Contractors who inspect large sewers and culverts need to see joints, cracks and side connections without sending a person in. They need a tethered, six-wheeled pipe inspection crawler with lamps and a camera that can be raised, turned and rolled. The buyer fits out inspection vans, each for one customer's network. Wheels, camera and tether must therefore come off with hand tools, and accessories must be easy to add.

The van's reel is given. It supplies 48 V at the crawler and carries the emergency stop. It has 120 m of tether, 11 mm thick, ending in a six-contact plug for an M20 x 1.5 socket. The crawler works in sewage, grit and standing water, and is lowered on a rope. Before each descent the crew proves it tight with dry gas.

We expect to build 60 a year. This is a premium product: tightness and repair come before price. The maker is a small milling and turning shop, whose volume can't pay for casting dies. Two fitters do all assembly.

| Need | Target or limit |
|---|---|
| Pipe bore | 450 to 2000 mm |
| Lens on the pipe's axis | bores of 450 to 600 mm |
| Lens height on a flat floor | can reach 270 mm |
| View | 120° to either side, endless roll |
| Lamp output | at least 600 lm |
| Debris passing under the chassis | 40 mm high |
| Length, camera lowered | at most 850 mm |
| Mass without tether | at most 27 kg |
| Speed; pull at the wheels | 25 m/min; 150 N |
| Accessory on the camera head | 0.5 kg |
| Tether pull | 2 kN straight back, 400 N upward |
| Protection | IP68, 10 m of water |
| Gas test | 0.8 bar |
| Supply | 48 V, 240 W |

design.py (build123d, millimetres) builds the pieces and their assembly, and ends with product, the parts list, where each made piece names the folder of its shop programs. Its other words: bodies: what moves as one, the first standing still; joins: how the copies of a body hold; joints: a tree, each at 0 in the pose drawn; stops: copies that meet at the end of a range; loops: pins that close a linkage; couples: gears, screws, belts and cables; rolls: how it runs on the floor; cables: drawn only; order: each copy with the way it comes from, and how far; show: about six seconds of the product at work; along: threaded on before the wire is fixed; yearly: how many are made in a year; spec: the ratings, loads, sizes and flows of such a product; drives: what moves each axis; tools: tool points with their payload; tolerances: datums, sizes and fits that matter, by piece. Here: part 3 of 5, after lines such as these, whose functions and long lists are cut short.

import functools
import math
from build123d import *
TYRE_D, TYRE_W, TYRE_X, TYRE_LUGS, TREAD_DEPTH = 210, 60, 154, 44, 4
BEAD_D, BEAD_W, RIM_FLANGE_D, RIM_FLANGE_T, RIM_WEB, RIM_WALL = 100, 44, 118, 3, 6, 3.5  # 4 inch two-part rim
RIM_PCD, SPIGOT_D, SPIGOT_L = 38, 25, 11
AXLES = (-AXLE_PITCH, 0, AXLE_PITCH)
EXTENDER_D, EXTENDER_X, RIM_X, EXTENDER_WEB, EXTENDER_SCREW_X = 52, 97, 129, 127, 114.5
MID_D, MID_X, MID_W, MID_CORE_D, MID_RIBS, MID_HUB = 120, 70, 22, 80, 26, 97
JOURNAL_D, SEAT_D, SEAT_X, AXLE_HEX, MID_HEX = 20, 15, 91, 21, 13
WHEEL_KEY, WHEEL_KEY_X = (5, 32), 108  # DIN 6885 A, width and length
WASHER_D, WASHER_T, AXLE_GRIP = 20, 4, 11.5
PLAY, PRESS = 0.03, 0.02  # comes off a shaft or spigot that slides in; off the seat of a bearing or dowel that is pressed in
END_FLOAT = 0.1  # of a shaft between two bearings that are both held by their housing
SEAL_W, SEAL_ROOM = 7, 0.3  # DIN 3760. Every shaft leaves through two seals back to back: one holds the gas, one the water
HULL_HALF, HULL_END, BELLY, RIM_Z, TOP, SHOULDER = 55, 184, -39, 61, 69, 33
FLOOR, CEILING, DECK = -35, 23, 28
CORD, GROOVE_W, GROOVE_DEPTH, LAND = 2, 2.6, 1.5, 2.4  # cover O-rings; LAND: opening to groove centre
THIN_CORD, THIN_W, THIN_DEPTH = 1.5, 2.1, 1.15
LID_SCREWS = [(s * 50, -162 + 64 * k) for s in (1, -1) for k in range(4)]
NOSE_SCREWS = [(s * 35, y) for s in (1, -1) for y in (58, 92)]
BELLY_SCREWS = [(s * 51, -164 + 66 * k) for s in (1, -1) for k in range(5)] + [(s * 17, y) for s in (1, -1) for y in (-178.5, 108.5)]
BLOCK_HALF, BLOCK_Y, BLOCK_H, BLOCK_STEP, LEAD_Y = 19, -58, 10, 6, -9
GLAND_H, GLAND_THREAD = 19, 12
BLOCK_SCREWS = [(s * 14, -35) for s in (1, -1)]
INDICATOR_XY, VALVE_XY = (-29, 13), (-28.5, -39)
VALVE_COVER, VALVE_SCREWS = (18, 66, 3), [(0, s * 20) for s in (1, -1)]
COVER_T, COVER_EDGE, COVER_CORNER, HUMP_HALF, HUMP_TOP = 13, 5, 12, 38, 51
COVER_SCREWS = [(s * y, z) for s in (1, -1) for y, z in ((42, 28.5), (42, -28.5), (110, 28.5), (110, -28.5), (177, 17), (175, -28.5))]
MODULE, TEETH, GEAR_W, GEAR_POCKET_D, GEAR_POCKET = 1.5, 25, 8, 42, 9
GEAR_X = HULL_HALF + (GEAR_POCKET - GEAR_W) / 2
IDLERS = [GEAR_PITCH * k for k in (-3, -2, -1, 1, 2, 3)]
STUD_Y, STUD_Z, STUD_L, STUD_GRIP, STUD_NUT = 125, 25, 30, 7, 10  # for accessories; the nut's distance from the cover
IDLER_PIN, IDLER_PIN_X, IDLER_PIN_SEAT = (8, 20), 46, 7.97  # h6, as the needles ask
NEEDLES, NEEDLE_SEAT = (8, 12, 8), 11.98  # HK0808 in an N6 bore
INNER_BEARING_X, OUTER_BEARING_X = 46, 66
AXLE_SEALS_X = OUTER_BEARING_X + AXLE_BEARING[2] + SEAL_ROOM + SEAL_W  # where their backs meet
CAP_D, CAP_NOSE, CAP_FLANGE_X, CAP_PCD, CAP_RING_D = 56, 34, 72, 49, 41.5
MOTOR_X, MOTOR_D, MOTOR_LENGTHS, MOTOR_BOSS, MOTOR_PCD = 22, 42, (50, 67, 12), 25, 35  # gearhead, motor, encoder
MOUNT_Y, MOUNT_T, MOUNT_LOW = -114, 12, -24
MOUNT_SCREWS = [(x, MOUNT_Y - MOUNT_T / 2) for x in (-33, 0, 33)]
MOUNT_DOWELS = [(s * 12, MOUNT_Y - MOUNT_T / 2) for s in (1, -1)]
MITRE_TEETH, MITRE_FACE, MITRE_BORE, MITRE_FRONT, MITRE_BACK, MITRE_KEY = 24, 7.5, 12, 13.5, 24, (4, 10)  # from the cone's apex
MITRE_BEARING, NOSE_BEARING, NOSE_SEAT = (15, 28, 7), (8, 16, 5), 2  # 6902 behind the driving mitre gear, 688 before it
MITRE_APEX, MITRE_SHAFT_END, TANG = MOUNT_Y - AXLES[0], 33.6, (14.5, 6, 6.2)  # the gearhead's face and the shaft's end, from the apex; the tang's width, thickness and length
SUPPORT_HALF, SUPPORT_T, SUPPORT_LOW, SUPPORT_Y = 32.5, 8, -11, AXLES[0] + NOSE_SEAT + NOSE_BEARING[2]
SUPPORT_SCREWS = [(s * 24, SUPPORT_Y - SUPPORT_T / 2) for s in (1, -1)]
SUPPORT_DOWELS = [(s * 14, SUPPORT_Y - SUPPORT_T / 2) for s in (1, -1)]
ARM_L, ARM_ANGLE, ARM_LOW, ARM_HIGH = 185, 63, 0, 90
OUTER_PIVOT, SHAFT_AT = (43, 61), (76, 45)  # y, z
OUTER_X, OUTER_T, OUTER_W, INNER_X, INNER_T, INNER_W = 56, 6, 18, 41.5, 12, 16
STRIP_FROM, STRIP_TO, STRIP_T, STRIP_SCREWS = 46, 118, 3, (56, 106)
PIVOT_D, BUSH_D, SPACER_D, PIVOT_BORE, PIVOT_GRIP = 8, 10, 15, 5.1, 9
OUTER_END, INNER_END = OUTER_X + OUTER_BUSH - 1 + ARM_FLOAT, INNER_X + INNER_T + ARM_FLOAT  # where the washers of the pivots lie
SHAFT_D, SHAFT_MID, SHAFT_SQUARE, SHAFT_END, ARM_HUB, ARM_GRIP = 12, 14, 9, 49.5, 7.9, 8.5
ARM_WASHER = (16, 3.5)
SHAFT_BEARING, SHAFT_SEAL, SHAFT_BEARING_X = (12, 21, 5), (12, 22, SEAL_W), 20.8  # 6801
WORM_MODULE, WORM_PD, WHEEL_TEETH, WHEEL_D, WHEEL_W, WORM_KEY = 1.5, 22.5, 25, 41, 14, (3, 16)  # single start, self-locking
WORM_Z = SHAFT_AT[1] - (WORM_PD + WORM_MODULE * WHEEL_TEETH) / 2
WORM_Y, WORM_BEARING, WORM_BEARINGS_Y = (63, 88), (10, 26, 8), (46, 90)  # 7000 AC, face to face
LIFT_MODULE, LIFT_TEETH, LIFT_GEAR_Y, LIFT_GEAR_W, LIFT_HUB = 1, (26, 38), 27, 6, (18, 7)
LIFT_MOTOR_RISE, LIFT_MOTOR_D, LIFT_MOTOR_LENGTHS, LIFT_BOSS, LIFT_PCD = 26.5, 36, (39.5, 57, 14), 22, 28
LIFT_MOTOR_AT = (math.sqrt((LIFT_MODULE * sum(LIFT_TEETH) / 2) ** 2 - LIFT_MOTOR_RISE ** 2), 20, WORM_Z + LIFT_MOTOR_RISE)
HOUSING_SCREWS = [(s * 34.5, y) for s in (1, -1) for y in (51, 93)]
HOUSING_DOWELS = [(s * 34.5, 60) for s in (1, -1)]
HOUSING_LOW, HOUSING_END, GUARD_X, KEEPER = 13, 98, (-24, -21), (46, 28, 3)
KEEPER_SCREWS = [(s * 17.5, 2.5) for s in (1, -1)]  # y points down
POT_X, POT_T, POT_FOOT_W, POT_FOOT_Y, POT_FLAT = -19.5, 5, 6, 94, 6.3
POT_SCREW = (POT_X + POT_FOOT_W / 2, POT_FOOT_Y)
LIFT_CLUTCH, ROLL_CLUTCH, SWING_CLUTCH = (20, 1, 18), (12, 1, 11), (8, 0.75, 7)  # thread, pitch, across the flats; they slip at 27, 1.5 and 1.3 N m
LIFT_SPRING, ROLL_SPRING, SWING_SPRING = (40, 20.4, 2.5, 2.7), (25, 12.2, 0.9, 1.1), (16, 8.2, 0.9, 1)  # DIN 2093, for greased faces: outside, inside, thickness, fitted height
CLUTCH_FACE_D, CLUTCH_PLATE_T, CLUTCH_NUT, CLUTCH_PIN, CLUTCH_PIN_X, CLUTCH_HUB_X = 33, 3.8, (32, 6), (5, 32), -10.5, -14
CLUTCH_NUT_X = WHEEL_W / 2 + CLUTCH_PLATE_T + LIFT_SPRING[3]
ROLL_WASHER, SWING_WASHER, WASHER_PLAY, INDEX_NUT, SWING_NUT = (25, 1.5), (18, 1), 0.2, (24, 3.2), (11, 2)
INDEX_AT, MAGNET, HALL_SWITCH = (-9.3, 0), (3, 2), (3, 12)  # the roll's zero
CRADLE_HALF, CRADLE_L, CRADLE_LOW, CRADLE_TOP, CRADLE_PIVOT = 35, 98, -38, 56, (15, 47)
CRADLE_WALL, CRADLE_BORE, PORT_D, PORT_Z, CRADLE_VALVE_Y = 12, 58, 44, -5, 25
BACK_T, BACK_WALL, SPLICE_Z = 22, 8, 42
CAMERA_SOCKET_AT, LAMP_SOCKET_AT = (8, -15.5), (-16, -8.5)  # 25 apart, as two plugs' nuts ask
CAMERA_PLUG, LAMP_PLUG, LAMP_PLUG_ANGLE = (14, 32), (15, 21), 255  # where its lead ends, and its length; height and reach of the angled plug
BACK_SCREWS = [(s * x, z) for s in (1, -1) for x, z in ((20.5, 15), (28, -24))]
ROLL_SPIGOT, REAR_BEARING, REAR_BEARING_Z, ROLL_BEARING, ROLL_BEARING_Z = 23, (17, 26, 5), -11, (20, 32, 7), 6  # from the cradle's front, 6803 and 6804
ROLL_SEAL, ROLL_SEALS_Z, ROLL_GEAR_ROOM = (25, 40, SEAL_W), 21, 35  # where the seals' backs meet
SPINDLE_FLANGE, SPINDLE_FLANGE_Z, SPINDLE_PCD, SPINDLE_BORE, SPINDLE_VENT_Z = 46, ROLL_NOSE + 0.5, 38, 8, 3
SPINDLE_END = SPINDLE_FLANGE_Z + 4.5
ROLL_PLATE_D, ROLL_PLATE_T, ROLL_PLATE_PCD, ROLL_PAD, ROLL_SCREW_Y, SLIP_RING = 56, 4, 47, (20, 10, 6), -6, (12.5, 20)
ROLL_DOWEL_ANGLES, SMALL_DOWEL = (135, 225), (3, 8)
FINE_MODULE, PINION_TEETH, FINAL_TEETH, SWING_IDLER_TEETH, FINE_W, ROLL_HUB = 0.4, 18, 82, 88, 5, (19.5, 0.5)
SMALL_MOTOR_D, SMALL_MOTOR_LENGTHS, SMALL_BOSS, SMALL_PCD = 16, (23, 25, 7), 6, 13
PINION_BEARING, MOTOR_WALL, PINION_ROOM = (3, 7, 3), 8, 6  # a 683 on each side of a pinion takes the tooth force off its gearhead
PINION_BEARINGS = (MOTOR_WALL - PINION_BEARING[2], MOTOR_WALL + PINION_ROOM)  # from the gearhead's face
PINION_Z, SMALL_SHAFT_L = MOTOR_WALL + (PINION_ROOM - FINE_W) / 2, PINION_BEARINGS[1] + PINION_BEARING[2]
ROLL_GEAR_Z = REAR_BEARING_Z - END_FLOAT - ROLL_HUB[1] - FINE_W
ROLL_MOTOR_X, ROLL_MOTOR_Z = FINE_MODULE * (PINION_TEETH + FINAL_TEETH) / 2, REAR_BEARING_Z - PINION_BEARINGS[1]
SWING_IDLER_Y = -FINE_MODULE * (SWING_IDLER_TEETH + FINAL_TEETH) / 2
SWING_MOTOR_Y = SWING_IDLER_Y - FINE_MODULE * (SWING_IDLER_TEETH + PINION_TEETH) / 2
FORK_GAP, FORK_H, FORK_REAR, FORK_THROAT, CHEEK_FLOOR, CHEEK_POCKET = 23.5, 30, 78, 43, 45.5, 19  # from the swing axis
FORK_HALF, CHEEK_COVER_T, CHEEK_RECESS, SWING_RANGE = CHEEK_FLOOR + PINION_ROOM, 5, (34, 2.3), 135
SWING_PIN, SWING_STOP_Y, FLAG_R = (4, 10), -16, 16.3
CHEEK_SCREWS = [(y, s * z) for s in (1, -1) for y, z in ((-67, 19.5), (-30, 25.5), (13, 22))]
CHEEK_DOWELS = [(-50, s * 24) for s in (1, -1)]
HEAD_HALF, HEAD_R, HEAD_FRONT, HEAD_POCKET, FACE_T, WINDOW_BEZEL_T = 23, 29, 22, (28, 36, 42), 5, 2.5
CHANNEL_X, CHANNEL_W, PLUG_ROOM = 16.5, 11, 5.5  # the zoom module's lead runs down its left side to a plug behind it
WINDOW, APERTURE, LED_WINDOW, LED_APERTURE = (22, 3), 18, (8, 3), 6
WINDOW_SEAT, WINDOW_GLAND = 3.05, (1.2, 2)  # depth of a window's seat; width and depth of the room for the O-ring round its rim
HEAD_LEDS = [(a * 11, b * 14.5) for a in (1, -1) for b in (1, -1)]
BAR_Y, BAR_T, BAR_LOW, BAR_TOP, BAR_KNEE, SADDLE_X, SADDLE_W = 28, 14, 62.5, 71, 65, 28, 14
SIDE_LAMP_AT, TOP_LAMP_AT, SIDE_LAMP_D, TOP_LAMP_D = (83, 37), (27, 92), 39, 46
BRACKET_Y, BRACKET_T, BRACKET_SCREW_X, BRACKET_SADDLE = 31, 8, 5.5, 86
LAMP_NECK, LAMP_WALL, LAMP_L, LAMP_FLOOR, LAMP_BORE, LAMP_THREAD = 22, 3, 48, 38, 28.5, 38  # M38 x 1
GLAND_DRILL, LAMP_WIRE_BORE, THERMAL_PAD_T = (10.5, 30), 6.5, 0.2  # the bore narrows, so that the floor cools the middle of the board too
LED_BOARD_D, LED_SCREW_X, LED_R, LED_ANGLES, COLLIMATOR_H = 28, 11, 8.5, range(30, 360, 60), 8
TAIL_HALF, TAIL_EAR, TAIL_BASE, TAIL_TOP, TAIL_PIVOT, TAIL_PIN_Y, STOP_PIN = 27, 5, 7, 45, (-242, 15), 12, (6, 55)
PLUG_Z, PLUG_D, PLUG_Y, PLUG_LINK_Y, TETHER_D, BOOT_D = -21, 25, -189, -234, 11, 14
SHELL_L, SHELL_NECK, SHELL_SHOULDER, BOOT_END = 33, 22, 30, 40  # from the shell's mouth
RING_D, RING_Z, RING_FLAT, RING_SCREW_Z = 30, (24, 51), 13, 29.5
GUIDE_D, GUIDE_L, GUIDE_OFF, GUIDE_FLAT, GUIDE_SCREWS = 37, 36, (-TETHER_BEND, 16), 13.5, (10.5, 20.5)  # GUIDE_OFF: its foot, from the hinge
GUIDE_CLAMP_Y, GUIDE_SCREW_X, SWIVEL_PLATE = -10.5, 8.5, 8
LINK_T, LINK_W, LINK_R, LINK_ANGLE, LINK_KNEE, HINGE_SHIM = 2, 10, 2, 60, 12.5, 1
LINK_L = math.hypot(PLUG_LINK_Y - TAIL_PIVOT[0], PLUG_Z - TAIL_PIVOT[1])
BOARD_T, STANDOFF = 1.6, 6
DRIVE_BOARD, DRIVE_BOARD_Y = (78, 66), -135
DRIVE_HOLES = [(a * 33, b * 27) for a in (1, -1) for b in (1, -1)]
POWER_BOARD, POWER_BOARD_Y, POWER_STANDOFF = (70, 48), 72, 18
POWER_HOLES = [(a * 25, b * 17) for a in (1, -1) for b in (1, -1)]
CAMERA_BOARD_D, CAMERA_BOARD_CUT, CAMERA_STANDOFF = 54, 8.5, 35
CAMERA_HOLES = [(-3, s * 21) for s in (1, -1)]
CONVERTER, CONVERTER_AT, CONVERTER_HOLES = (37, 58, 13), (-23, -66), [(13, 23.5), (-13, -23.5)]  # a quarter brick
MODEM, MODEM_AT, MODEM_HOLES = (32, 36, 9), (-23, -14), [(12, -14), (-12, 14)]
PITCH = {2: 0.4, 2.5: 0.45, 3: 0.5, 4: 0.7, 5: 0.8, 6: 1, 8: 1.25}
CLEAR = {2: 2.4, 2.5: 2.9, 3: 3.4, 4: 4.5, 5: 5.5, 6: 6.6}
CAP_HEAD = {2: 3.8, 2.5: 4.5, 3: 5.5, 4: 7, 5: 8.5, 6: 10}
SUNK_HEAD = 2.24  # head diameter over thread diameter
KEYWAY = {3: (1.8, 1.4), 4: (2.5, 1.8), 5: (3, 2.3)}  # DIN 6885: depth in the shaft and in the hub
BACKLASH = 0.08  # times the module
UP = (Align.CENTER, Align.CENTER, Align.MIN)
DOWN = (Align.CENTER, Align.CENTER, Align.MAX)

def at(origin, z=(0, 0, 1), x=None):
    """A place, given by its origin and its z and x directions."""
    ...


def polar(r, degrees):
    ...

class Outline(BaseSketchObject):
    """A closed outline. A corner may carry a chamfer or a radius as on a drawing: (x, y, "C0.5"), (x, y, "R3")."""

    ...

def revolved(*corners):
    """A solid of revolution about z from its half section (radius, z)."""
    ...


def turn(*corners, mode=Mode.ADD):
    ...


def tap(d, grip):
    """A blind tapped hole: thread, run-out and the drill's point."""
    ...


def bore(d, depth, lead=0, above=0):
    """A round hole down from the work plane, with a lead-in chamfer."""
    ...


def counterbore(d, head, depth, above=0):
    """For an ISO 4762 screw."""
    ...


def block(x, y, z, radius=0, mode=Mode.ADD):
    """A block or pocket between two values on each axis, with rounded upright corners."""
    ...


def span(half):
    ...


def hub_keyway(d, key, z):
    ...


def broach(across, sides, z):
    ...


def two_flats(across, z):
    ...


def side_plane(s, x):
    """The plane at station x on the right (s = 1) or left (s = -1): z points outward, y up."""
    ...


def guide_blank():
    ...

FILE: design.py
def make_guide_jaw():
    with BuildPart() as jaw:
        add(guide_blank())
        block((-GUIDE_D, 0), (-GUIDE_D, TETHER_D / 2 + 0.8), (0, GUIDE_L), mode=Mode.INTERSECT)
        with Locations([at((0, GUIDE_CLAMP_Y, z), (1, 0, 0)) for z in GUIDE_SCREWS]):
            tap(4, 7)
    return jaw.part


def make_plug_shell():
    """A coupling nut: it turns on the moulded plug and screws tight onto the socket (M20 x 1.5); its shoulder takes the tether's pull. z points rearward from its mouth."""
    neck = (SHELL_NECK - PLAY) / 2
    with BuildPart() as shell:
        turn((10, 0), (PLUG_D / 2, 0, "C0.5"), (PLUG_D / 2, RING_Z[0] - 0.5, "C0.5"), (neck, RING_Z[0] - 0.5), (neck, SHELL_L, "C0.5"), (BOOT_D / 2, SHELL_L, "C0.5"),
             (BOOT_D / 2, SHELL_SHOULDER), (9.25, SHELL_SHOULDER), (9.25, 17), (10, 17))
        two_flats(PLUG_D - 2, (10, RING_Z[0]))  # for a spanner
    return shell.part


def make_link_ring():
    """Turns on the tight shell until it faces the links; a set screw then locks the shell. Its slot passes the tether and the swivel's shoe."""
    (start, end), link = RING_Z, PLUG_Y - PLUG_LINK_Y
    with BuildPart() as ring:
        turn((SHELL_NECK / 2, start, "C0.5"), (RING_D / 2, start, "C0.5"), (RING_D / 2, end, "R3"), (BOOT_D / 2, end, "C1"), (BOOT_D / 2, SHELL_L + 0.3), (SHELL_NECK / 2, SHELL_L + 0.3))
        block(span(TETHER_D / 2 + 0.25), (0, RING_D), RING_Z, mode=Mode.SUBTRACT)
        two_flats(2 * RING_FLAT, (link - 9, end))
        with Locations([at((s * RING_FLAT, 0, link), (s, 0, 0)) for s in (1, -1)] + [at((0, -RING_D / 2, RING_SCREW_Z), (0, -1, 0))]):
            bore(4, RING_FLAT)  # M4
    return ring.part


def make_tail_link():
    """A joggled strap from the hinge bolt to the link ring, which it keeps from turning. Origin: the upper eye, inner face; x runs down the strap."""
    drop = TAIL_HALF - RING_FLAT
    a, t, r = math.radians(LINK_ANGLE), LINK_T, LINK_R
    run, lean = drop / math.tan(a), t * math.tan(a / 2)
    with BuildPart() as link:
        with BuildSketch(Plane.XZ):
            Outline((-LINK_W / 2, 0), (LINK_KNEE - lean / 2, 0, f"R{r}"), (LINK_KNEE + run - lean / 2, -drop, f"R{r + t}"), (LINK_L + LINK_W / 2, -drop), (LINK_L + LINK_W / 2, t - drop),
                    (LINK_KNEE + run + lean / 2, t - drop, f"R{r}"), (LINK_KNEE + lean / 2, t, f"R{r + t}"), (-LINK_W / 2, t))
        extrude(amount=LINK_W / 2, both=True)
        with BuildSketch(Plane.XY.offset(t)):
            with Locations((LINK_L / 2, 0)):
                SlotCenterToCenter(LINK_L, LINK_W)
            Circle(3.1, mode=Mode.SUBTRACT)
            with Locations((LINK_L, 0)):
                Circle(CLEAR[4] / 2, mode=Mode.SUBTRACT)
        extrude(amount=-drop - t, mode=Mode.INTERSECT)
    return link.part


# ======== Circuit boards
def board(outline, holes, d=3.2):
    with BuildPart() as pcb:
        extrude(outline, amount=BOARD_T)
        with Locations(holes):
            Hole(d / 2)
    return pcb.part


def make_drive_board():
    return board(Rectangle(*DRIVE_BOARD), DRIVE_HOLES)


def make_power_board():
    return board(Rectangle(*POWER_BOARD), POWER_HOLES)


def make_camera_board():
    return board(Circle(CAMERA_BOARD_D / 2) - Pos(CAMERA_BOARD_CUT + CAMERA_BOARD_D / 2, 0) * Rectangle(CAMERA_BOARD_D, CAMERA_BOARD_D), CAMERA_HOLES)


def make_led_board():
    return board(Circle(LED_BOARD_D / 2), [(LED_SCREW_X, 0), (-LED_SCREW_X, 0)], 2.7)


# ======== Bought parts
def socket(across, top, depth):
    broach(across, 6, (top - depth, top))


@functools.cache
def make_cap_screw(d, length):
    with BuildPart() as screw:
        turn((0, -length), (d / 2, -length, f"C{0.12 * d}"), (d / 2, 0), (CAP_HEAD[d] / 2, 0), (CAP_HEAD[d] / 2, d, f"C{0.1 * d}"), (0, d))
        socket(0.8 * d, d, 0.55 * d)
    return screw.part


@functools.cache
def make_sunk_screw(d, length):
    with BuildPart() as screw:
        turn((0, -length), (d / 2, -length, f"C{0.1 * d}"), (d / 2, -(SUNK_HEAD - 1) * d / 2), (SUNK_HEAD * d / 2, 0), (0, 0))
        socket(0.62 * d, 0, 0.44 * d)
    return screw.part


def make_set_screw(d, length):
    with BuildPart() as screw:
        turn((0, -length), (d / 2, -length, f"C{0.12 * d}"), (d / 2, 0), (0, 0))
        socket(0.5 * d, 0, 0.5 * d)
    return screw.part


def make_shoulder_screw(d, shoulder, thread, thread_l, head):
    with BuildPart() as screw:
        turn((0, -thread_l), (thread / 2, -thread_l, "C0.6"), (thread / 2, 0), ((d - PLAY) / 2, 0), ((d - PLAY) / 2, shoulder), (head[0] / 2, shoulder), (head[0] / 2, shoulder + head[1], "C0.6"), (0, shoulder + head[1]))
        socket(d / 2, shoulder + head[1], 2.5)
    return screw.part


def make_lock_nut():
    with BuildPart() as nut:
        with BuildSketch():
            RegularPolygon(4, 6, major_radius=False)
        extrude(amount=4.7)
        turn((0, 0), (3.75, 0), (3.75, 6.2, "C0.5"), (0, 6.2))
        Hole(2.5)
    return nut.part


def make_washer(d, outside, t):
    return revolved((d / 2, 0), (outside / 2, 0), (outside / 2, t), (d / 2, t))


def make_disc_spring(outside, inside, t, height):
    """As fitted; its outer edge stands on z = 0."""
    return revolved((outside / 2, 0), (outside / 2, t), (inside / 2, height), (inside / 2, height - t))


def make_slotted_nut(d, outside, t):
    with BuildPart() as nut:
        turn((d / 2, 0), (outside / 2, 0), (outside / 2, t, f"C{t / 8}"), (d / 2, t))
        with PolarLocations(outside / 2, 4):
            Box(outside / 8, outside / 8, t, align=UP, mode=Mode.SUBTRACT)
    return nut.part


def make_round_nut(d, outside, t):
    with BuildPart() as nut:
        turn((d / 2, 0, "C0.15"), (outside / 2, 0), (outside / 2, t, "C0.3"), (d / 2, t, "C0.15"))
        block(span(outside), span(0.6), (t - 0.8, t), mode=Mode.SUBTRACT)
    return nut.part


def make_dowel(d, length):
    return revolved((0, 0), (d / 2, 0, f"C{d / 10}"), (d / 2, length, f"C{d / 10}"), (0, length))


def make_spring_pin(d, length):
    with BuildPart() as pin:
        turn((0.3 * d, 0), (d / 2, 0, "C0.6"), (d / 2, length, "C0.6"), (0.3 * d, length))
        block((0, d), span(0.3), (0, length), mode=Mode.SUBTRACT)
    return pin.part


def make_key(width, length, form):
    with BuildPart() as key:
        with BuildSketch():
            SlotOverall(length, width) if form == "A" else Rectangle(length, width)
        extrude(amount=width)
    return key.part


def make_circlip(groove_d, width):
    with BuildPart() as clip:
        with BuildSketch():
            with Locations((0, 0.3)):
                Circle(groove_d / 2 + width)
            with Locations((2.4, -groove_d / 2 - 1), (-2.4, -groove_d / 2 - 1)):
                Circle(1.6)
                Circle(0.7, mode=Mode.SUBTRACT)
            Circle(groove_d / 2, mode=Mode.SUBTRACT)
            Rectangle(1.8, groove_d, align=(Align.CENTER, Align.MAX), mode=Mode.SUBTRACT)
        extrude(amount=1)
    return clip.part


def make_inner_ring(d, outside, width):
    r = (d + 0.32 * (outside - d)) / 2
    return revolved((d / 2, 0, "C0.3"), (r, 0), (r, width), (d / 2, width, "C0.3"))


def make_outer_ring(d, outside, width):
    r = (d + 0.32 * (outside - d)) / 2 + 0.25
    return revolved((r, 0), (outside / 2, 0, "C0.3"), (outside / 2, width, "C0.3"), (r, width))


def make_needle_bearing():
    d, outside, width = NEEDLES
    return revolved((d / 2 + 0.02, 0), (outside / 2, 0, "C0.4"), (outside / 2, width, "C0.4"), (d / 2 + 0.02, width))


def make_lip_seal(d, outside, width):
    """The open side, with the sprung lip, faces +z; the dust lip lies at its back."""
    r, h = d / 2, (outside - d) / 2
    case = [(0.93, 0), (1, 0.1), (1, 0.9), (0.93, 1), (0.76, 1), (0.72, 0.95), (0.72, 0.28)]
    lips = [(0.3, 0.28), (0.25, 0.42), (0.3, 0.56), (0.3, 0.76), (0.36, 0.8), (0.36, 0.88), (0.3, 0.95), (0.23, 0.95), (0, 0.72), (0.2, 0.28), (0, 0.1), (0, 0.04), (0.2, 0)]
    return revolved(*[(r + a * h, b * width) for a, b in case], *[(r + a * width, b * width) for a, b in lips])


def make_bush(length):
    """Flanged, for an 8 mm pin; the flange lies above z = 0."""
    r = PIVOT_D / 2 + 0.02
    return revolved((r, 1 - length), (BUSH_D / 2, 1 - length, "C0.4"), (BUSH_D / 2, 0), (7.5, 0), (7.5, 1), (r, 1))


def make_o_ring(d, cord):
    return Torus((d + cord) / 2, cord / 2)


def make_cover_ring(path, cord=CORD):
    """An O-ring as it lies in its groove."""
    with BuildPart() as ring:
        with BuildSketch(Plane(path @ 0, z_dir=path % 0)):
            Circle(cord / 2)
        sweep(path=path)
    return ring.part


def make_standoff(length, depth, stud=0):
    """Without a stud it is tapped at both ends."""
    across, pitch = 5.5, PITCH[3]
    with BuildPart() as post:
        Cylinder(0.59 * across, length, align=UP)
        chamfer(post.edges().filter_by(GeomType.CIRCLE), 0.08 * across)
        with BuildSketch():
            RegularPolygon(across / 2, 6, major_radius=False, rotation=30)
        extrude(amount=length, mode=Mode.INTERSECT)
        with Locations((0, 0, length)):
            Cylinder(1.5, depth, align=DOWN, mode=Mode.SUBTRACT)
        if stud:
            Cylinder(1.5 - 0.65 * pitch, 1.5 * pitch, align=DOWN)  # undercut
            with Locations((0, 0, -1.5 * pitch)):
                Cylinder(1.5, stud - 1.5 * pitch, align=DOWN)
            chamfer(post.edges().group_by(Axis.Z)[0], 0.6 * pitch)
        else:
            Cylinder(1.5, depth, align=UP, mode=Mode.SUBTRACT)
    return post.part


def make_gland(cable):
    """M12 x 1.5, long thread, with an O-ring in its seat; tightened on its cable."""
    with BuildPart() as gland:
        for z, high in ((0, 4.6), (7, 8)):
            with BuildSketch(Plane.XY.offset(z)):
                RegularPolygon(7, 6, major_radius=False)
            extrude(amount=high)
        turn((0, -GLAND_THREAD), (6, -GLAND_THREAD, "C0.8"), (6, 15), (6.8, 15), (6.8, GLAND_H, "R3"), (0, GLAND_H))
        Hole(cable / 2 + 0.1)
    return gland.part


def gear_motor(d, lengths, boss, shaft, holes, thread, depth, boss_h=2):
    """Gearhead, motor and encoder cap behind the mounting face."""
    gear, can, end = -lengths[0], -lengths[0] - lengths[1], -sum(lengths)
    with BuildPart() as motor:
        turn((0, end), (0.45 * d, end, "C0.5"), (0.45 * d, can), (d / 2 - 0.1, can, "C0.5"), (d / 2 - 0.1, gear - 0.5), (d / 2 - 0.5, gear - 0.5), (d / 2 - 0.5, gear), (d / 2, gear), (d / 2, 0, "C0.4"),
             (boss / 2, 0), (boss / 2, boss_h, "C0.2"), (shaft / 2 + 0.05, boss_h), (shaft / 2 + 0.05, -8), (0, -8))
        with Locations(holes):
            bore(thread, depth)
    return motor.part


DRIVE_MOTOR_HOLES = [polar(MOTOR_PCD / 2, 90 * k) for k in range(4)]
LIFT_MOTOR_HOLES = [polar(LIFT_PCD / 2, 45 + 90 * k) for k in range(4)]
SMALL_MOTOR_HOLES = [(0, SMALL_PCD / 2), (0, -SMALL_PCD / 2)]


def make_drive_motor():
    return gear_motor(MOTOR_D, MOTOR_LENGTHS, MOTOR_BOSS, TANG[0], DRIVE_MOTOR_HOLES, 3, 10)


def make_drive_motor_shaft():
    """The gearhead is ordered with a tang on its shaft."""
    d, t, length = TANG
    end = MITRE_APEX - MITRE_SHAFT_END + length
    with BuildPart() as shaft:
        turn((0, -7.9), (d / 2, -7.9), (d / 2, end, "C0.4"), (0, end))
        for s in (1, -1):
            block(sorted((s * t / 2, s * d)), span(d), (end - length - 0.2, end), mode=Mode.SUBTRACT)
    return shaft.part


def make_lift_motor():
    return gear_motor(LIFT_MOTOR_D, LIFT_MOTOR_LENGTHS, LIFT_BOSS, 8, LIFT_MOTOR_HOLES, 3, 7, 2.5)


def make_small_motor():
    return gear_motor(SMALL_MOTOR_D, SMALL_MOTOR_LENGTHS, SMALL_BOSS, 3, SMALL_MOTOR_HOLES, 2, 5)


def make_d_shaft(d, over_flat, length, flat):
    with BuildPart() as shaft:
        turn((0, -7.9), (d / 2, -7.9), (d / 2, length, "C0.3"), (0, length))
        block(span(d), (over_flat - d / 2, d), (length - flat, length), mode=Mode.SUBTRACT)
    return shaft.part


def make_mitre_gear():
    """Straight bevel teeth at 45 degrees; the cone's apex is the origin, and the hub lies toward +z."""
    m, pitch = MODULE, MODULE * MITRE_TEETH / 2
    cone, s = pitch * math.sqrt(2), math.sqrt(0.5)
    small = 1 - MITRE_FACE / cone
    section = lambda h, f=1: (f * (pitch + h * s), f * (pitch - h * s))
    gap = lambda h: math.pi * m / 4 + BACKLASH * m + h * math.tan(math.radians(20)) + h * h / (0.9 * cone)
    heights = (-1.25 * m, -0.5 * m, 0.2 * m, 1.2 * m)
    corners = [(section(h)[0], side * gap(h), section(h)[1]) for side in (1, -1) for h in heights[::side]]
    space = Solid.make_loft([Wire.make_polygon([Vector(c) * f for c in corners]) for f in (small - 0.05, 1.05)], ruled=True)
    with BuildPart() as gear:
        turn((MITRE_BORE / 2, MITRE_FRONT), (section(-1.25 * m, small)[0] - 0.3, MITRE_FRONT), section(m, small), section(m), section(-2.2 * m), (10.5, section(-2.2 * m)[1]), (10.5, MITRE_BACK, "C1"), (MITRE_BORE / 2, MITRE_BACK, "C0.3"))
        with PolarLocations(0, MITRE_TEETH, 180 / MITRE_TEETH):
            add(space, mode=Mode.SUBTRACT)
        hub_keyway(MITRE_BORE, MITRE_KEY, (0, MITRE_BACK))
    return gear.part


def make_worm():
    """Right-handed; z is the distance along the hull. Its hub reaches to the front bearing."""
    lead, m, slope = math.pi * WORM_MODULE, WORM_MODULE, math.tan(math.radians(20))
    pitch, hole, hub, end = WORM_PD / 2, (WORM_BEARING[0] + PRESS) / 2, 7.4, WORM_BEARINGS_Y[1] - END_FLOAT
    gap = lambda r: lead / 4 + BACKLASH * m / 2 + (r - pitch) * slope
    root, tip = pitch - 1.25 * m, pitch + m
    with BuildSketch(Plane.XZ) as section:
        Outline((root, -gap(root)), (tip + 0.3, -gap(tip + 0.3)), (tip + 0.3, gap(tip + 0.3)), (root, gap(root)))
    one_turn = Solid.sweep(section.sketch.face(), Helix(lead, lead, pitch), is_frenet=True)
    with BuildPart() as worm:
        turn((hole, WORM_Y[0], "C0.3"), (tip, WORM_Y[0], "C1.5"), (tip, WORM_Y[1], "C1.5"), (hub, WORM_Y[1]), (hub, end), (hole, end))
        for k in range(-4, 4):
            with Locations((0, 0, SHAFT_AT[0] + (k - 0.25) * lead)):
                add(one_turn, mode=Mode.SUBTRACT)
        hub_keyway(WORM_BEARING[0], WORM_KEY, (WORM_Y[0], end))
    return worm.part


def make_worm_wheel():
    """Throated: across its width the teeth wrap round the worm, and touch it along a line. A gap lies on +x."""
    m, pitch, worm, angle = WORM_MODULE, WORM_MODULE * WHEEL_TEETH / 2, WORM_PD / 2, math.radians(20)
    involute = lambda r: math.tan(a := math.acos(min(pitch * math.cos(angle) / r, 1))) - a

    def gap(z):
        root, shift = pitch + worm - math.sqrt((worm + 1.25 * m) ** 2 - z * z), math.hypot(worm, z) - worm
        helix = math.atan(z / worm) * m / 2 / pitch
        half = lambda r: (math.pi * m / 4 + BACKLASH * m / 2 - 0.8 * shift * math.tan(angle)) / pitch + involute(r) - involute(pitch)
        radii = [root + (WHEEL_D / 2 + 0.3 - root) * k / 4 for k in range(5)]
        return Wire.make_polygon([(*polar(r, math.degrees(helix + side * half(r))), z) for side in (1, -1) for r in radii[::side]])
    space = Solid.make_loft([gap((WHEEL_W + 0.4) * k / 4) for k in range(-2, 3)])
    with BuildPart() as wheel:
        turn(((LIFT_CLUTCH[0] + PLAY) / 2, -WHEEL_W / 2, "C0.3"), (WHEEL_D / 2, -WHEEL_W / 2), (WHEEL_D / 2, WHEEL_W / 2), ((LIFT_CLUTCH[0] + PLAY) / 2, WHEEL_W / 2, "C0.3"))
        Torus(pitch + worm, worm - m, mode=Mode.SUBTRACT)
        with PolarLocations(0, WHEEL_TEETH):
            add(space, mode=Mode.SUBTRACT)
    return wheel.part


def make_potentiometer():
    """Hollow-shaft type with a foot; the shaft runs along z, the foot lies toward -y."""
    foot, reach = CEILING - SHAFT_AT[1], POT_FOOT_Y - SHAFT_AT[0]
    with BuildPart() as case:
        Cylinder(14, POT_T, align=UP)
        block((-8, 8), (foot, 0), (0, POT_T))
        block((0, reach + 4), (foot, foot + 3), (0, POT_FOOT_W))
        Hole(9.05)
        with Locations(at((reach, foot + 3, POT_FOOT_W / 2), (0, 1, 0))):
            bore(CLEAR[3], 3)
    return case.part

def make_potentiometer_rotor():
    with BuildPart() as rotor:
        turn((SHAFT_MID / 2, 0), (9, 0), (9, POT_T), (SHAFT_MID / 2, POT_T))
        block((POT_FLAT + PLAY / 2, SHAFT_MID / 2), span(4), (0, POT_T))
    return rotor.part


def make_slip_ring():
    return revolved((0, 0.5), (SLIP_RING[0] / 2, 0.5, "C0.3"), (SLIP_RING[0] / 2, SLIP_RING[1]), (0, SLIP_RING[1]))


def make_slip_ring_rotor():
    return revolved((0, -7), (SPINDLE_BORE / 2 - 0.05, -7, "C0.3"), (SPINDLE_BORE / 2 - 0.05, 0.45), (0, 0.45))


def make_zoom_module():
    """Its lens and its LEDs reach into the camera's face; its lead plugs in behind."""
    (w, h, length), proud = HEAD_POCKET, FACE_T - WINDOW_SEAT - 0.4
    with BuildPart() as module:
        block(span(w / 2 - 0.1), span(h / 2 - 0.1), (HEAD_FRONT - length, HEAD_FRONT), 5)
        block((-3, 4), span(CHANNEL_W / 2 - 0.5), (HEAD_FRONT - length - PLUG_ROOM + 1, HEAD_FRONT - length))
        with Locations((0, 0, HEAD_FRONT)):
            turn((0, 0), (APERTURE / 2 - 0.3, 0), (APERTURE / 2 - 0.3, proud), (7, proud), (6.5, proud - 1.1), (0, proud - 0.4))
            with Locations(HEAD_LEDS):
                turn((0, 0), (2.3, 0), (2.3, proud, "R1.2"), (0, proud))
    return module.part


def make_collimator():
    """A reflecting cone over each LED, under one plate on four legs."""
    plate = COLLIMATOR_H - 1
    with BuildPart() as lens:
        turn((0, plate), (LED_BOARD_D / 2, plate), (LED_BOARD_D / 2, COLLIMATOR_H), (0, COLLIMATOR_H))
        with Locations([polar(LED_R, a) for a in LED_ANGLES]):
            turn((0, 1.1), (2, 1.1), (LED_R / 2 - 0.1, plate), (0, plate))
        with Locations([polar(LED_BOARD_D / 2 - 1.5, a) for a in (60, 120, 240, 300)]):
            Cylinder(1, plate, align=UP)
    return lens.part


def make_thermal_pad():
    with BuildPart() as pad:
        turn((LAMP_WIRE_BORE / 2, 0), (LED_BOARD_D / 2, 0), (LED_BOARD_D / 2, THERMAL_PAD_T), (LAMP_WIRE_BORE / 2, THERMAL_PAD_T))
        with Locations((LED_SCREW_X, 0), (-LED_SCREW_X, 0)):
            Hole(CLEAR[2.5] / 2)
    return pad.part


def make_glass(d, t):
    return revolved((0, 0), (d / 2, 0, "C0.3"), (d / 2, t, "C0.3"), (0, t))


def make_module(size, holes):
    """A potted case with two screw wells."""
    with BuildPart() as case:
        block(span(size[0] / 2), span(size[1] / 2), (0, size[2]), 2)
        with Locations([(x, y, size[2]) for x, y in holes]):
            counterbore(3, size[2] - 5, size[2])
    return case.part


def make_tether_socket():
    """Six contacts, M20 x 1.5 on both sides of its flange."""
    with BuildPart() as part:
        turn((0, -14), (10, -14, "C1"), (10, 0), (13.5, 0), (13.5, -PLUG_Y - HULL_END, "C0.5"), (10, -PLUG_Y - HULL_END), (10, 19, "C1"), (7, 19), (7, 9), (0, 9))
    return part.part


def make_tether_plug():
    """Moulded on the tether, with a boot; the aramid braid is potted in its steel collar, which takes the whole pull."""
    r, collar = BOOT_D / 2 - 0.1, SHELL_SHOULDER
    return revolved((0, 4.2), (6.9, 4.2, "C0.5"), (6.9, 14), (9.1, 14), (9.1, collar, "C0.3"), (r, collar), (r, BOOT_END, "C0.5"), (TETHER_D / 2, BOOT_END), (TETHER_D / 2, collar), (0, collar))


def make_panel_socket(size, mate, depth):
    """Screws into the wall from outside, with a face seal under its flange; the plug's thread enters by depth."""
    d, pitch, length, flange, high = size
    return revolved((0, -length), (d / 2, -length, f"C{pitch / 2}"), (d / 2, 0), (flange / 2, 0), (flange / 2, high, "C0.4"), (mate / 2, high), (mate / 2, high - depth), (0, high - depth))


def make_camera_plug():
    """IEC 61076-2-101, M12 x 1."""
    start, end = CAMERA_PLUG
    return revolved((0, -4), (6, -4, "C0.5"), (6, 4.5), (7.4, 4.5, "C0.4"), (7.4, start, "C0.4"), (6.5, start), (6.5, end - 8), (4.5, end), (3.1, end), (3.1, start), (0, start))


def make_indicator():
    return revolved((0, -14), (6, -14, "C0.8"), (6, 0), (8.5, 0), (8.5, 3.5, "C1"), (5.5, 3.5), (5.5, 2), (0, 2))


def make_indicator_lens():
    return revolved((0, 2), (5.5, 2), (5.5, 4.6, "R1"), (0, 4.6))


def make_gas_valve():
    with BuildPart() as valve:
        turn((1, -7), (4, -7, "C0.6"), (4, 0), (6, 0), (6, 2.5, "C0.4"), (2.5, 2.5), (2.5, -2), (0, -2), (0, -5), (1, -5))
    return valve.part


def make_lamp_plug():
    """IEC 61076-2-104, M8 x 1, angled; its lead leaves along +x."""
    high, reach = LAMP_PLUG
    with BuildPart() as elbow:
        turn((0, -4), (4, -4, "C0.5"), (4, 3.5), (5, 3.5, "C0.3"), (5, high - 5.5), (5.5, high - 5.5), (5.5, high + 5.5, "R3"), (0, high + 5.5))
        with Locations(at((0, 0, high), (1, 0, 0))):
            turn((0, 0), (4.8, 0), (4.8, reach - 8), (3.5, reach), (0, reach))
    return elbow.part


def make_splice():
    """A moulded junction for the four lamp leads, with an eye for one screw."""
    with BuildPart() as splice:
        block(span(5), (-4, 4), (0, 4), 2)
        block(span(7), (4, 18), (0, 12), 3)
        Hole(CLEAR[3] / 2)
    return splice.part


# ======== Where each copy stands
def meshing(teeth, turned, mate_teeth, toward):
    """The turn of a gear that meshes with one turned so far; toward: the direction from that one to this."""
    return (toward + 180 - (turned - toward) * teeth / mate_teeth - 180 / mate_teeth) % (360 / mate_teeth)


def spin(degrees):
    return Rot(0, 0, degrees)


def up(z):
    return Pos(0, 0, z)


SIDES = (1, -1)  # right, left
FORE, AFT, BELOW, ABOVE = (0, 1, 0), (0, -1, 0), (0, 0, -1), (0, 0, 1)
CHASSIS = up(TYRE_D / 2)
ARM_WAY = (0, *polar(1, ARM_ANGLE))
CRADLE = CHASSIS * Pos(0, *[o + a - c for o, a, c in zip(OUTER_PIVOT, polar(ARM_L, ARM_ANGLE), CRADLE_PIVOT)])
ROLL = CRADLE * at((0, CRADLE_L, 0), FORE)
ROLL_PLATE = CRADLE * at((0, CRADLE_L - ROLL_SPIGOT, 0), AFT)
FORK = CRADLE * Pos(0, CRADLE_L + SPINDLE_END + FORK_REAR, 0)
HEAD = FORK * at((0, 0, 0), FORE)
CHEEKS = [FORK * at((s * FORK_HALF, 0, 0), (s, 0, 0), FORE) for s in SIDES]
SWING = FORK * side_plane(1, 0)
SWIVEL = CHASSIS * Pos(0, *TAIL_PIVOT)
GUIDE = SWIVEL * Pos(0, *GUIDE_OFF)
PLUG = CHASSIS * at((0, PLUG_Y, PLUG_Z), AFT)
LINKS = [CHASSIS * at((s * TAIL_HALF, *TAIL_PIVOT), (s, 0, 0), (0, PLUG_LINK_Y - TAIL_PIVOT[0], PLUG_Z - TAIL_PIVOT[1])) for s in SIDES]
AXLE_TURN = {1: 8 * 360 / TEETH, -1: 13 * 360 / TEETH}
SEATS = [CHASSIS * at((0, y, 0), (s, 0, 0)) for s in SIDES for y in AXLES]  # right rear, middle, front; then the left ones
HUBS = [seat * spin(AXLE_TURN[SIDES[k // 3]]) for k, seat in enumerate(SEATS)]
REAR, MIDDLE, FRONT, CORNERS = (0, 3), (1, 4), (2, 5), (0, 2, 3, 5)
WHEELS, SMALL_WHEELS = [HUBS[k] for k in CORNERS], [HUBS[k] for k in MIDDLE]
PINS = [CHASSIS * at((0, y, 0), (s, 0, 0)) for s in SIDES for y in IDLERS]
COVERS = [CHASSIS * side_plane(s, HULL_HALF) for s in SIDES]
MOTORS = [CHASSIS * at((s * MOTOR_X, MOUNT_Y, 0), AFT) for s in SIDES]
MOTOR_SHAFTS = [motor * spin(AXLE_TURN[s] - 180 / MITRE_TEETH) for s, motor in zip(SIDES, MOTORS)]
MITRES = [HUBS[k] * up(MOTOR_X) for k in REAR] + [shaft * at((0, 0, MITRE_APEX), BELOW) for shaft in MOTOR_SHAFTS]
LIFT_SHAFT = CHASSIS * at((0, *SHAFT_AT), (1, 0, 0), ARM_WAY)
SHAFT_ENDS = [CHASSIS * at((0, *SHAFT_AT), (s, 0, 0), ARM_WAY) for s in SIDES]
OUTER_ENDS = [CHASSIS * at((0, *OUTER_PIVOT), (s, 0, 0), ARM_WAY) for s in SIDES]
ARM_TIP, FLIP = Pos(ARM_L, 0, 0), Rot(180, 0, 0)
WASHERS = {"Arm": [e * up(SHAFT_END) for e in SHAFT_ENDS], "Base pivot": [e * up(OUTER_END) for e in OUTER_ENDS],
           "Outer pivot": [e * ARM_TIP * up(OUTER_END) for e in OUTER_ENDS], "Inner pivot": [e * ARM_TIP * up(INNER_END) for e in SHAFT_ENDS]}
WORM = CHASSIS * at((0, 0, WORM_Z), FORE)
LIFT_MOTOR = CHASSIS * at(LIFT_MOTOR_AT, FORE)
LIFT_PINION = LIFT_MOTOR * spin(meshing(LIFT_TEETH[1], 0, LIFT_TEETH[0], math.degrees(math.atan2(WORM_Z - LIFT_MOTOR_AT[2], LIFT_MOTOR_AT[0]))))
LIFT_GEARS = [LIFT_PINION * up(LIFT_GEAR_Y - LIFT_MOTOR_AT[1]), WORM * up(LIFT_GEAR_Y)]
ROLL_MOTOR = ROLL * Pos(ROLL_MOTOR_X, 0, ROLL_MOTOR_Z)
ROLL_STACK = ROLL * up(ROLL_GEAR_Z) * FLIP
ROLL_NUT = ROLL_STACK * up(ROLL_WASHER[1] + ROLL_SPRING[3])
ROLL_SHAFT = ROLL_MOTOR * spin(180 / PINION_TEETH)
SWING_MOTOR = SWING * Pos(SWING_MOTOR_Y, 0, CHEEK_FLOOR - MOTOR_WALL)
TRUNNIONS = [FORK * side_plane(s, 0) for s in SIDES]
FACE = HEAD * up(HEAD_FRONT)
BAR, BRACKET = (CRADLE * at((0, y, 0), FORE, (-1, 0, 0)) for y in (BAR_Y, BRACKET_Y))
LAMPS = [place * Pos(s * x, z, LAMP_WALL) for place, (x, z) in ((BAR, SIDE_LAMP_AT), (BRACKET, TOP_LAMP_AT)) for s in SIDES]
LED_PCBS = [lamp * up(LAMP_FLOOR + THERMAL_PAD_T) for lamp in LAMPS]
BACK = CRADLE * at((0, 0, 0), AFT)
CAMERA_SOCKET, LAMP_SOCKET = BACK * Pos(*CAMERA_SOCKET_AT, BACK_T), BACK * Pos(*LAMP_SOCKET_AT, BACK_T) * spin(LAMP_PLUG_ANGLE)
DRIVE_PCB = CHASSIS * Pos(0, DRIVE_BOARD_Y, DECK + STANDOFF)
POWER_PCB = CHASSIS * at((0, POWER_BOARD_Y, HOUSING_LOW - POWER_STANDOFF), BELOW)
CAMERA_PCB = ROLL_PLATE * up(ROLL_PLATE_T + CAMERA_STANDOFF)
MODULES = [CHASSIS * Pos(*xy, DECK) for xy in (CONVERTER_AT, MODEM_AT)]


def ring_of(place, d, count, start, z):
    return [place * Pos(*polar(d / 2, start + k * 360 / count), z) for k in range(count)]


def spots(place, points, z):
    return [place * Pos(x, y, z) for x, y in points]


def back_to_back(places, z):
    """Pairs of seals whose backs meet at z: first those that open toward -z, then those that open toward +z."""
    return [place * up(z) * FLIP for place in places] + [place * up(z) for place in places]


def key_at(shaft, d, station, key):
    return shaft * at((d / 2 - KEYWAY[key[0]][0], 0, station), (1, 0, 0), ABOVE)


SEATED, THIN_SEATED = GROOVE_DEPTH - CORD / 2, THIN_DEPTH - THIN_CORD / 2  # an O-ring's middle, under the face of its groove
AT = {
    "Hull": [CHASSIS], "Worm housing": [CHASSIS], "Tail fork": [CHASSIS],
    "Lid": [CHASSIS * up(RIM_Z)], "Nose cover": [CHASSIS * up(RIM_Z)], "Bottom cover": [CHASSIS * up(BELLY)], "Side cover": COVERS,
    "Lid O-ring": [CHASSIS * up(RIM_Z - SEATED)], "Nose O-ring": [CHASSIS * up(RIM_Z - SEATED)], "Bottom O-ring": [CHASSIS * up(FLOOR - SEATED)],
    "Side O-ring": [c * up(SEATED) for c in COVERS],
    "Lid screw": spots(CHASSIS, LID_SCREWS + NOSE_SCREWS, TOP),
    "Bottom screw": [p * FLIP for p in spots(CHASSIS, BELLY_SCREWS, BELLY)],
    "Side screw": [p for c in COVERS for p in spots(c, COVER_SCREWS, COVER_T - 4)],
    "Side stud": [CHASSIS * side_plane(s, HULL_HALF + COVER_T - STUD_GRIP + STUD_L) * Pos(s * STUD_Y, STUD_Z) for s in SIDES],
    "Stud nut": [cover * Pos(s * STUD_Y, STUD_Z, COVER_T + STUD_NUT) for s, cover in zip(SIDES, COVERS)],
    "Lead block": [CHASSIS * Pos(0, LEAD_Y, TOP)], "Block O-ring": [CHASSIS * Pos(0, LEAD_Y, TOP - THIN_SEATED)],
    "Block screw": spots(CHASSIS, BLOCK_SCREWS, TOP + BLOCK_H - 4),
    "Lead gland": [CHASSIS * Pos(0, LEAD_Y, TOP + BLOCK_STEP)],
    "Indicator": [CHASSIS * Pos(*INDICATOR_XY, TOP)], "Indicator lens": [CHASSIS * Pos(*INDICATOR_XY, TOP)],
    "Gas valve": [CHASSIS * Pos(*VALVE_XY, TOP - 3), CRADLE * at((0, CRADLE_VALVE_Y, CRADLE_LOW + 3), BELOW)], "Valve cover": [CHASSIS * Pos(*VALVE_XY, TOP)],
    "Valve cover screw": spots(CHASSIS * Pos(*VALVE_XY), VALVE_SCREWS, TOP + VALVE_COVER[2]),
    # side drives
    "Drive axle": [HUBS[k] for k in REAR], "Middle axle": SMALL_WHEELS, "Front axle": [HUBS[k] for k in FRONT],
    "Axle bearing inner": [h * up(x) for x in (INNER_BEARING_X, OUTER_BEARING_X) for h in HUBS],
    "Axle bearing outer": [h * up(x) for x in (INNER_BEARING_X, OUTER_BEARING_X) for h in SEATS],
    "Axle seal": back_to_back(SEATS, AXLE_SEALS_X),
    "Axle gear": [h * up(GEAR_X) for h in HUBS], "Idler": [p * up(GEAR_X) for p in PINS], "Needle bearing": [p * up(GEAR_X) for p in PINS],
    "Idler pin": [p * up(IDLER_PIN_X) for p in PINS],
    "Bearing cap": SEATS, "Cap O-ring": [s * up(HULL_HALF + COVER_T - THIN_SEATED) for s in SEATS],
    "Cap screw": [p for s in SEATS for p in ring_of(s, CAP_PCD, 4, 45, CAP_FLANGE_X)],
    "Motor mount": [CHASSIS * at((0, MOUNT_Y, 0), AFT)], "Drive motor": MOTORS, "Drive motor shaft": MOTOR_SHAFTS,
    "Drive motor screw": [p for m in MOTORS for p in spots(m, DRIVE_MOTOR_HOLES, MOUNT_T)],
    "Mount screw": spots(CHASSIS, MOUNT_SCREWS, DECK), "Mount dowel": spots(CHASSIS, MOUNT_DOWELS + SUPPORT_DOWELS, DECK - 10),
    "Mitre support": [CHASSIS * at((0, SUPPORT_Y, 0), AFT)], "Support screw": spots(CHASSIS, SUPPORT_SCREWS, DECK), "Mitre shaft": MITRES[2:],
    "Mitre bearing inner": [m * up(MITRE_BACK) for m in MITRES[2:]], "Mitre bearing outer": [m * up(MITRE_BACK) for m in MITRES[2:]],
    "Nose bearing inner": [m * up(NOSE_SEAT) for m in MITRES[2:]], "Nose bearing outer": [m * up(NOSE_SEAT) for m in MITRES[2:]],
    "Mitre gear": MITRES, "Mitre key": [key_at(m, MITRE_BORE, MITRE_FRONT + MITRE_KEY[1] / 2, MITRE_KEY) for m in MITRES],
    "Mitre circlip": [m * up(MITRE_FRONT - 1) for m in MITRES],
    # wheels
    "Wheel key": [key_at(w, SEAT_D, WHEEL_KEY_X, WHEEL_KEY) for w in WHEELS], "Collar": WHEELS,
    "Extender screw": [key_at(w, SEAT_D, EXTENDER_SCREW_X, WHEEL_KEY) * up(WHEEL_KEY[0] + 16) for w in WHEELS],
    "Extender": WHEELS, "Rim plate": [w * up(RIM_X) for w in WHEELS], "Rim": [w * up(RIM_X + RIM_WEB) for w in WHEELS], "Tyre": [w * up(TYRE_X) for w in WHEELS],
    "Rim screw": [p for w in WHEELS for p in ring_of(w, RIM_PCD, 4, 45, RIM_X + 2 * RIM_WEB)],
    "Middle core": SMALL_WHEELS, "Middle tyre": SMALL_WHEELS,
    "Wheel washer": [h * up(MID_HUB if k in MIDDLE else EXTENDER_WEB) for k, h in enumerate(HUBS)],
    "Wheel screw": [h * up((MID_HUB if k in MIDDLE else EXTENDER_WEB) + WASHER_T) for k, h in enumerate(HUBS)],
    # lift drive
    "Lift shaft": [LIFT_SHAFT], "Clutch hub": [LIFT_SHAFT], "Clutch pin": [LIFT_SHAFT * at((-CLUTCH_PIN[1] / 2, 0, CLUTCH_PIN_X), (1, 0, 0))],
    "Worm wheel": [CHASSIS * at((0, *SHAFT_AT), (1, 0, 0), BELOW)], "Clutch plate": [LIFT_SHAFT * up(WHEEL_W / 2)],
    "Clutch spring": [LIFT_SHAFT * up(WHEEL_W / 2 + CLUTCH_PLATE_T)], "Clutch nut": [LIFT_SHAFT * up(CLUTCH_NUT_X)],
    "Hub screw": [g * at((0, 8, LIFT_GEAR_W + LIFT_HUB[1] / 2), FORE) for g in LIFT_GEARS],
    "Shaft bearing inner": [e * up(SHAFT_BEARING_X) for e in SHAFT_ENDS], "Shaft bearing outer": [e * up(SHAFT_BEARING_X) for e in SHAFT_ENDS],
    "Shaft seal": back_to_back(SHAFT_ENDS, SHAFT_BEARING_X + SHAFT_BEARING[2] + SEAL_W),
    "Potentiometer": [CHASSIS * at((POT_X, *SHAFT_AT), (1, 0, 0))], "Potentiometer rotor": [LIFT_SHAFT * up(POT_X)],
    "Potentiometer screw": [CHASSIS * Pos(*POT_SCREW, CEILING + 3)],
    "Worm shaft": [WORM], "Worm": [WORM], "Worm key": [key_at(WORM, WORM_BEARING[0], SHAFT_AT[0], WORM_KEY)],
    "Worm bearing inner": [WORM * up(y) for y in WORM_BEARINGS_Y], "Worm bearing outer": [WORM * up(y) for y in WORM_BEARINGS_Y],
    "Keeper": [WORM * up(HOUSING_END)], "Keeper screw": spots(WORM, KEEPER_SCREWS, HOUSING_END + KEEPER[2]),
    "Lift motor": [LIFT_MOTOR], "Lift motor shaft": [LIFT_PINION], "Lift motor screw": spots(LIFT_MOTOR, LIFT_MOTOR_HOLES, 6),
    "Lift pinion": LIFT_GEARS[:1], "Lift gear": LIFT_GEARS[1:],
    "Housing screw": [p * FLIP for p in spots(CHASSIS, HOUSING_SCREWS, HOUSING_LOW)], "Housing dowel": spots(CHASSIS, HOUSING_DOWELS, CEILING - 5),
    # arms
    "Right inner arm": [SHAFT_ENDS[0] * up(INNER_X)], "Left inner arm": [SHAFT_ENDS[1] * up(INNER_X)], "Outer arm": [e * up(OUTER_X) for e in OUTER_ENDS],
    "Arm strip": [e * up(INNER_X) * FLIP for e in SHAFT_ENDS],
    "Strip screw": [e * Pos(s, 0, INNER_X - STRIP_T) * FLIP for e in SHAFT_ENDS for s in STRIP_SCREWS],
    "Arm washer": [w for pair in WASHERS.values() for w in pair], **{f"{name} screw": [w * up(ARM_WASHER[1]) for w in pair] for name, pair in WASHERS.items()},
    "Outer bush": [e * end * up(OUTER_X) * FLIP for e in OUTER_ENDS for end in (Location(), ARM_TIP)],
    "Inner bush": [e * ARM_TIP * up(INNER_X) * FLIP for e in SHAFT_ENDS],
    "Base pivot": [e * up(HULL_HALF) for e in OUTER_ENDS], "Outer pivot": [e * ARM_TIP * up(CRADLE_HALF) for e in OUTER_ENDS],
    "Inner pivot": [e * ARM_TIP * up(CRADLE_HALF) for e in SHAFT_ENDS],
    # cradle and roll drive
    "Cradle": [CRADLE], "Cradle back": [BACK], "Back O-ring": [BACK * Pos(0, PORT_Z, -THIN_SEATED)], "Back screw": spots(BACK, BACK_SCREWS, BACK_T - 9),
    "Splice": [BACK * Pos(0, SPLICE_Z, 0)], "Splice screw": [BACK * Pos(0, SPLICE_Z, 4)],
    "Lamp socket": [LAMP_SOCKET], "Lamp plug": [LAMP_SOCKET], "Camera socket": [CAMERA_SOCKET], "Camera plug": [CAMERA_SOCKET],
    "Roll housing": [ROLL], "Roll O-ring": [ROLL * up(-ROLL_SPIGOT + 3 + GROOVE_W / 2)],
    "Roll housing screw": [CRADLE * at((0, CRADLE_L + ROLL_SCREW_Y, -s * CRADLE_LOW), (0, 0, s)) for s in SIDES],
    "Roll bearing inner": [ROLL * up(ROLL_BEARING_Z)], "Roll bearing outer": [ROLL * up(ROLL_BEARING_Z)],
    "Rear bearing inner": [ROLL * up(REAR_BEARING_Z)], "Rear bearing outer": [ROLL * up(REAR_BEARING_Z)], "Roll seal": back_to_back([ROLL], ROLL_SEALS_Z),
    "Spindle": [ROLL], "Roll gear": [ROLL * up(ROLL_GEAR_Z)], "Roll washer": [ROLL_STACK], "Roll spring": [ROLL_STACK * up(ROLL_WASHER[1])],
    "Index nut": [ROLL_NUT], "Index magnet": [ROLL_NUT * Pos(*INDEX_AT, INDEX_NUT[1] - MAGNET[1])], "Index switch": [ROLL_PLATE * Pos(*INDEX_AT)],
    "Roll plate": [ROLL_PLATE], "Roll plate screw": ring_of(ROLL_PLATE, ROLL_PLATE_PCD, 3, 60, ROLL_PLATE_T),
    "Roll motor": [ROLL_MOTOR], "Roll motor shaft": [ROLL_SHAFT], "Roll motor screw": spots(ROLL_MOTOR, SMALL_MOTOR_HOLES, MOTOR_WALL),
    "Fine pinion": [shaft * up(PINION_Z) for shaft in (ROLL_SHAFT, SWING_MOTOR)],
    **{f"Pinion bearing {ring}": [motor * up(z) for motor in (ROLL_MOTOR, SWING_MOTOR) for z in PINION_BEARINGS] for ring in ("inner", "outer")},
    "Small dowel": spots(ROLL_PLATE, [polar(ROLL_PLATE_PCD / 2, a) for a in ROLL_DOWEL_ANGLES], -SMALL_DOWEL[1] / 2) + spots(CHEEKS[0], CHEEK_DOWELS, 2.6 - SMALL_DOWEL[1]),
    "Slip ring": [ROLL_PLATE], "Slip ring rotor": [ROLL_PLATE],
    # camera
    "Camera fork": [FORK], "Spindle O-ring": [ROLL * up(SPINDLE_END + THIN_SEATED)],
    "Spindle screw": [p * FLIP for p in ring_of(ROLL, SPINDLE_PCD, 4, 45, SPINDLE_FLANGE_Z)],
    "Cheek cover": CHEEKS, "Cheek O-ring": [c * up(-THIN_SEATED) for c in CHEEKS], "Cheek screw": [p for c in CHEEKS for p in spots(c, CHEEK_SCREWS, CHEEK_COVER_T)],
    "Swing motor": [SWING_MOTOR], "Swing motor shaft": [SWING_MOTOR], "Swing motor screw": spots(SWING_MOTOR, SMALL_MOTOR_HOLES, MOTOR_WALL),
    "Swing idler": [SWING * Pos(SWING_IDLER_Y, 0, CHEEK_FLOOR + 0.25) * spin(180 / SWING_IDLER_TEETH)],
    "Swing pin": [FORK * at((s * (CHEEK_FLOOR - SWING_PIN[1] / 2), y, 0), (s, 0, 0)) for s, y in zip(SIDES, (SWING_IDLER_Y, SWING_STOP_Y))],
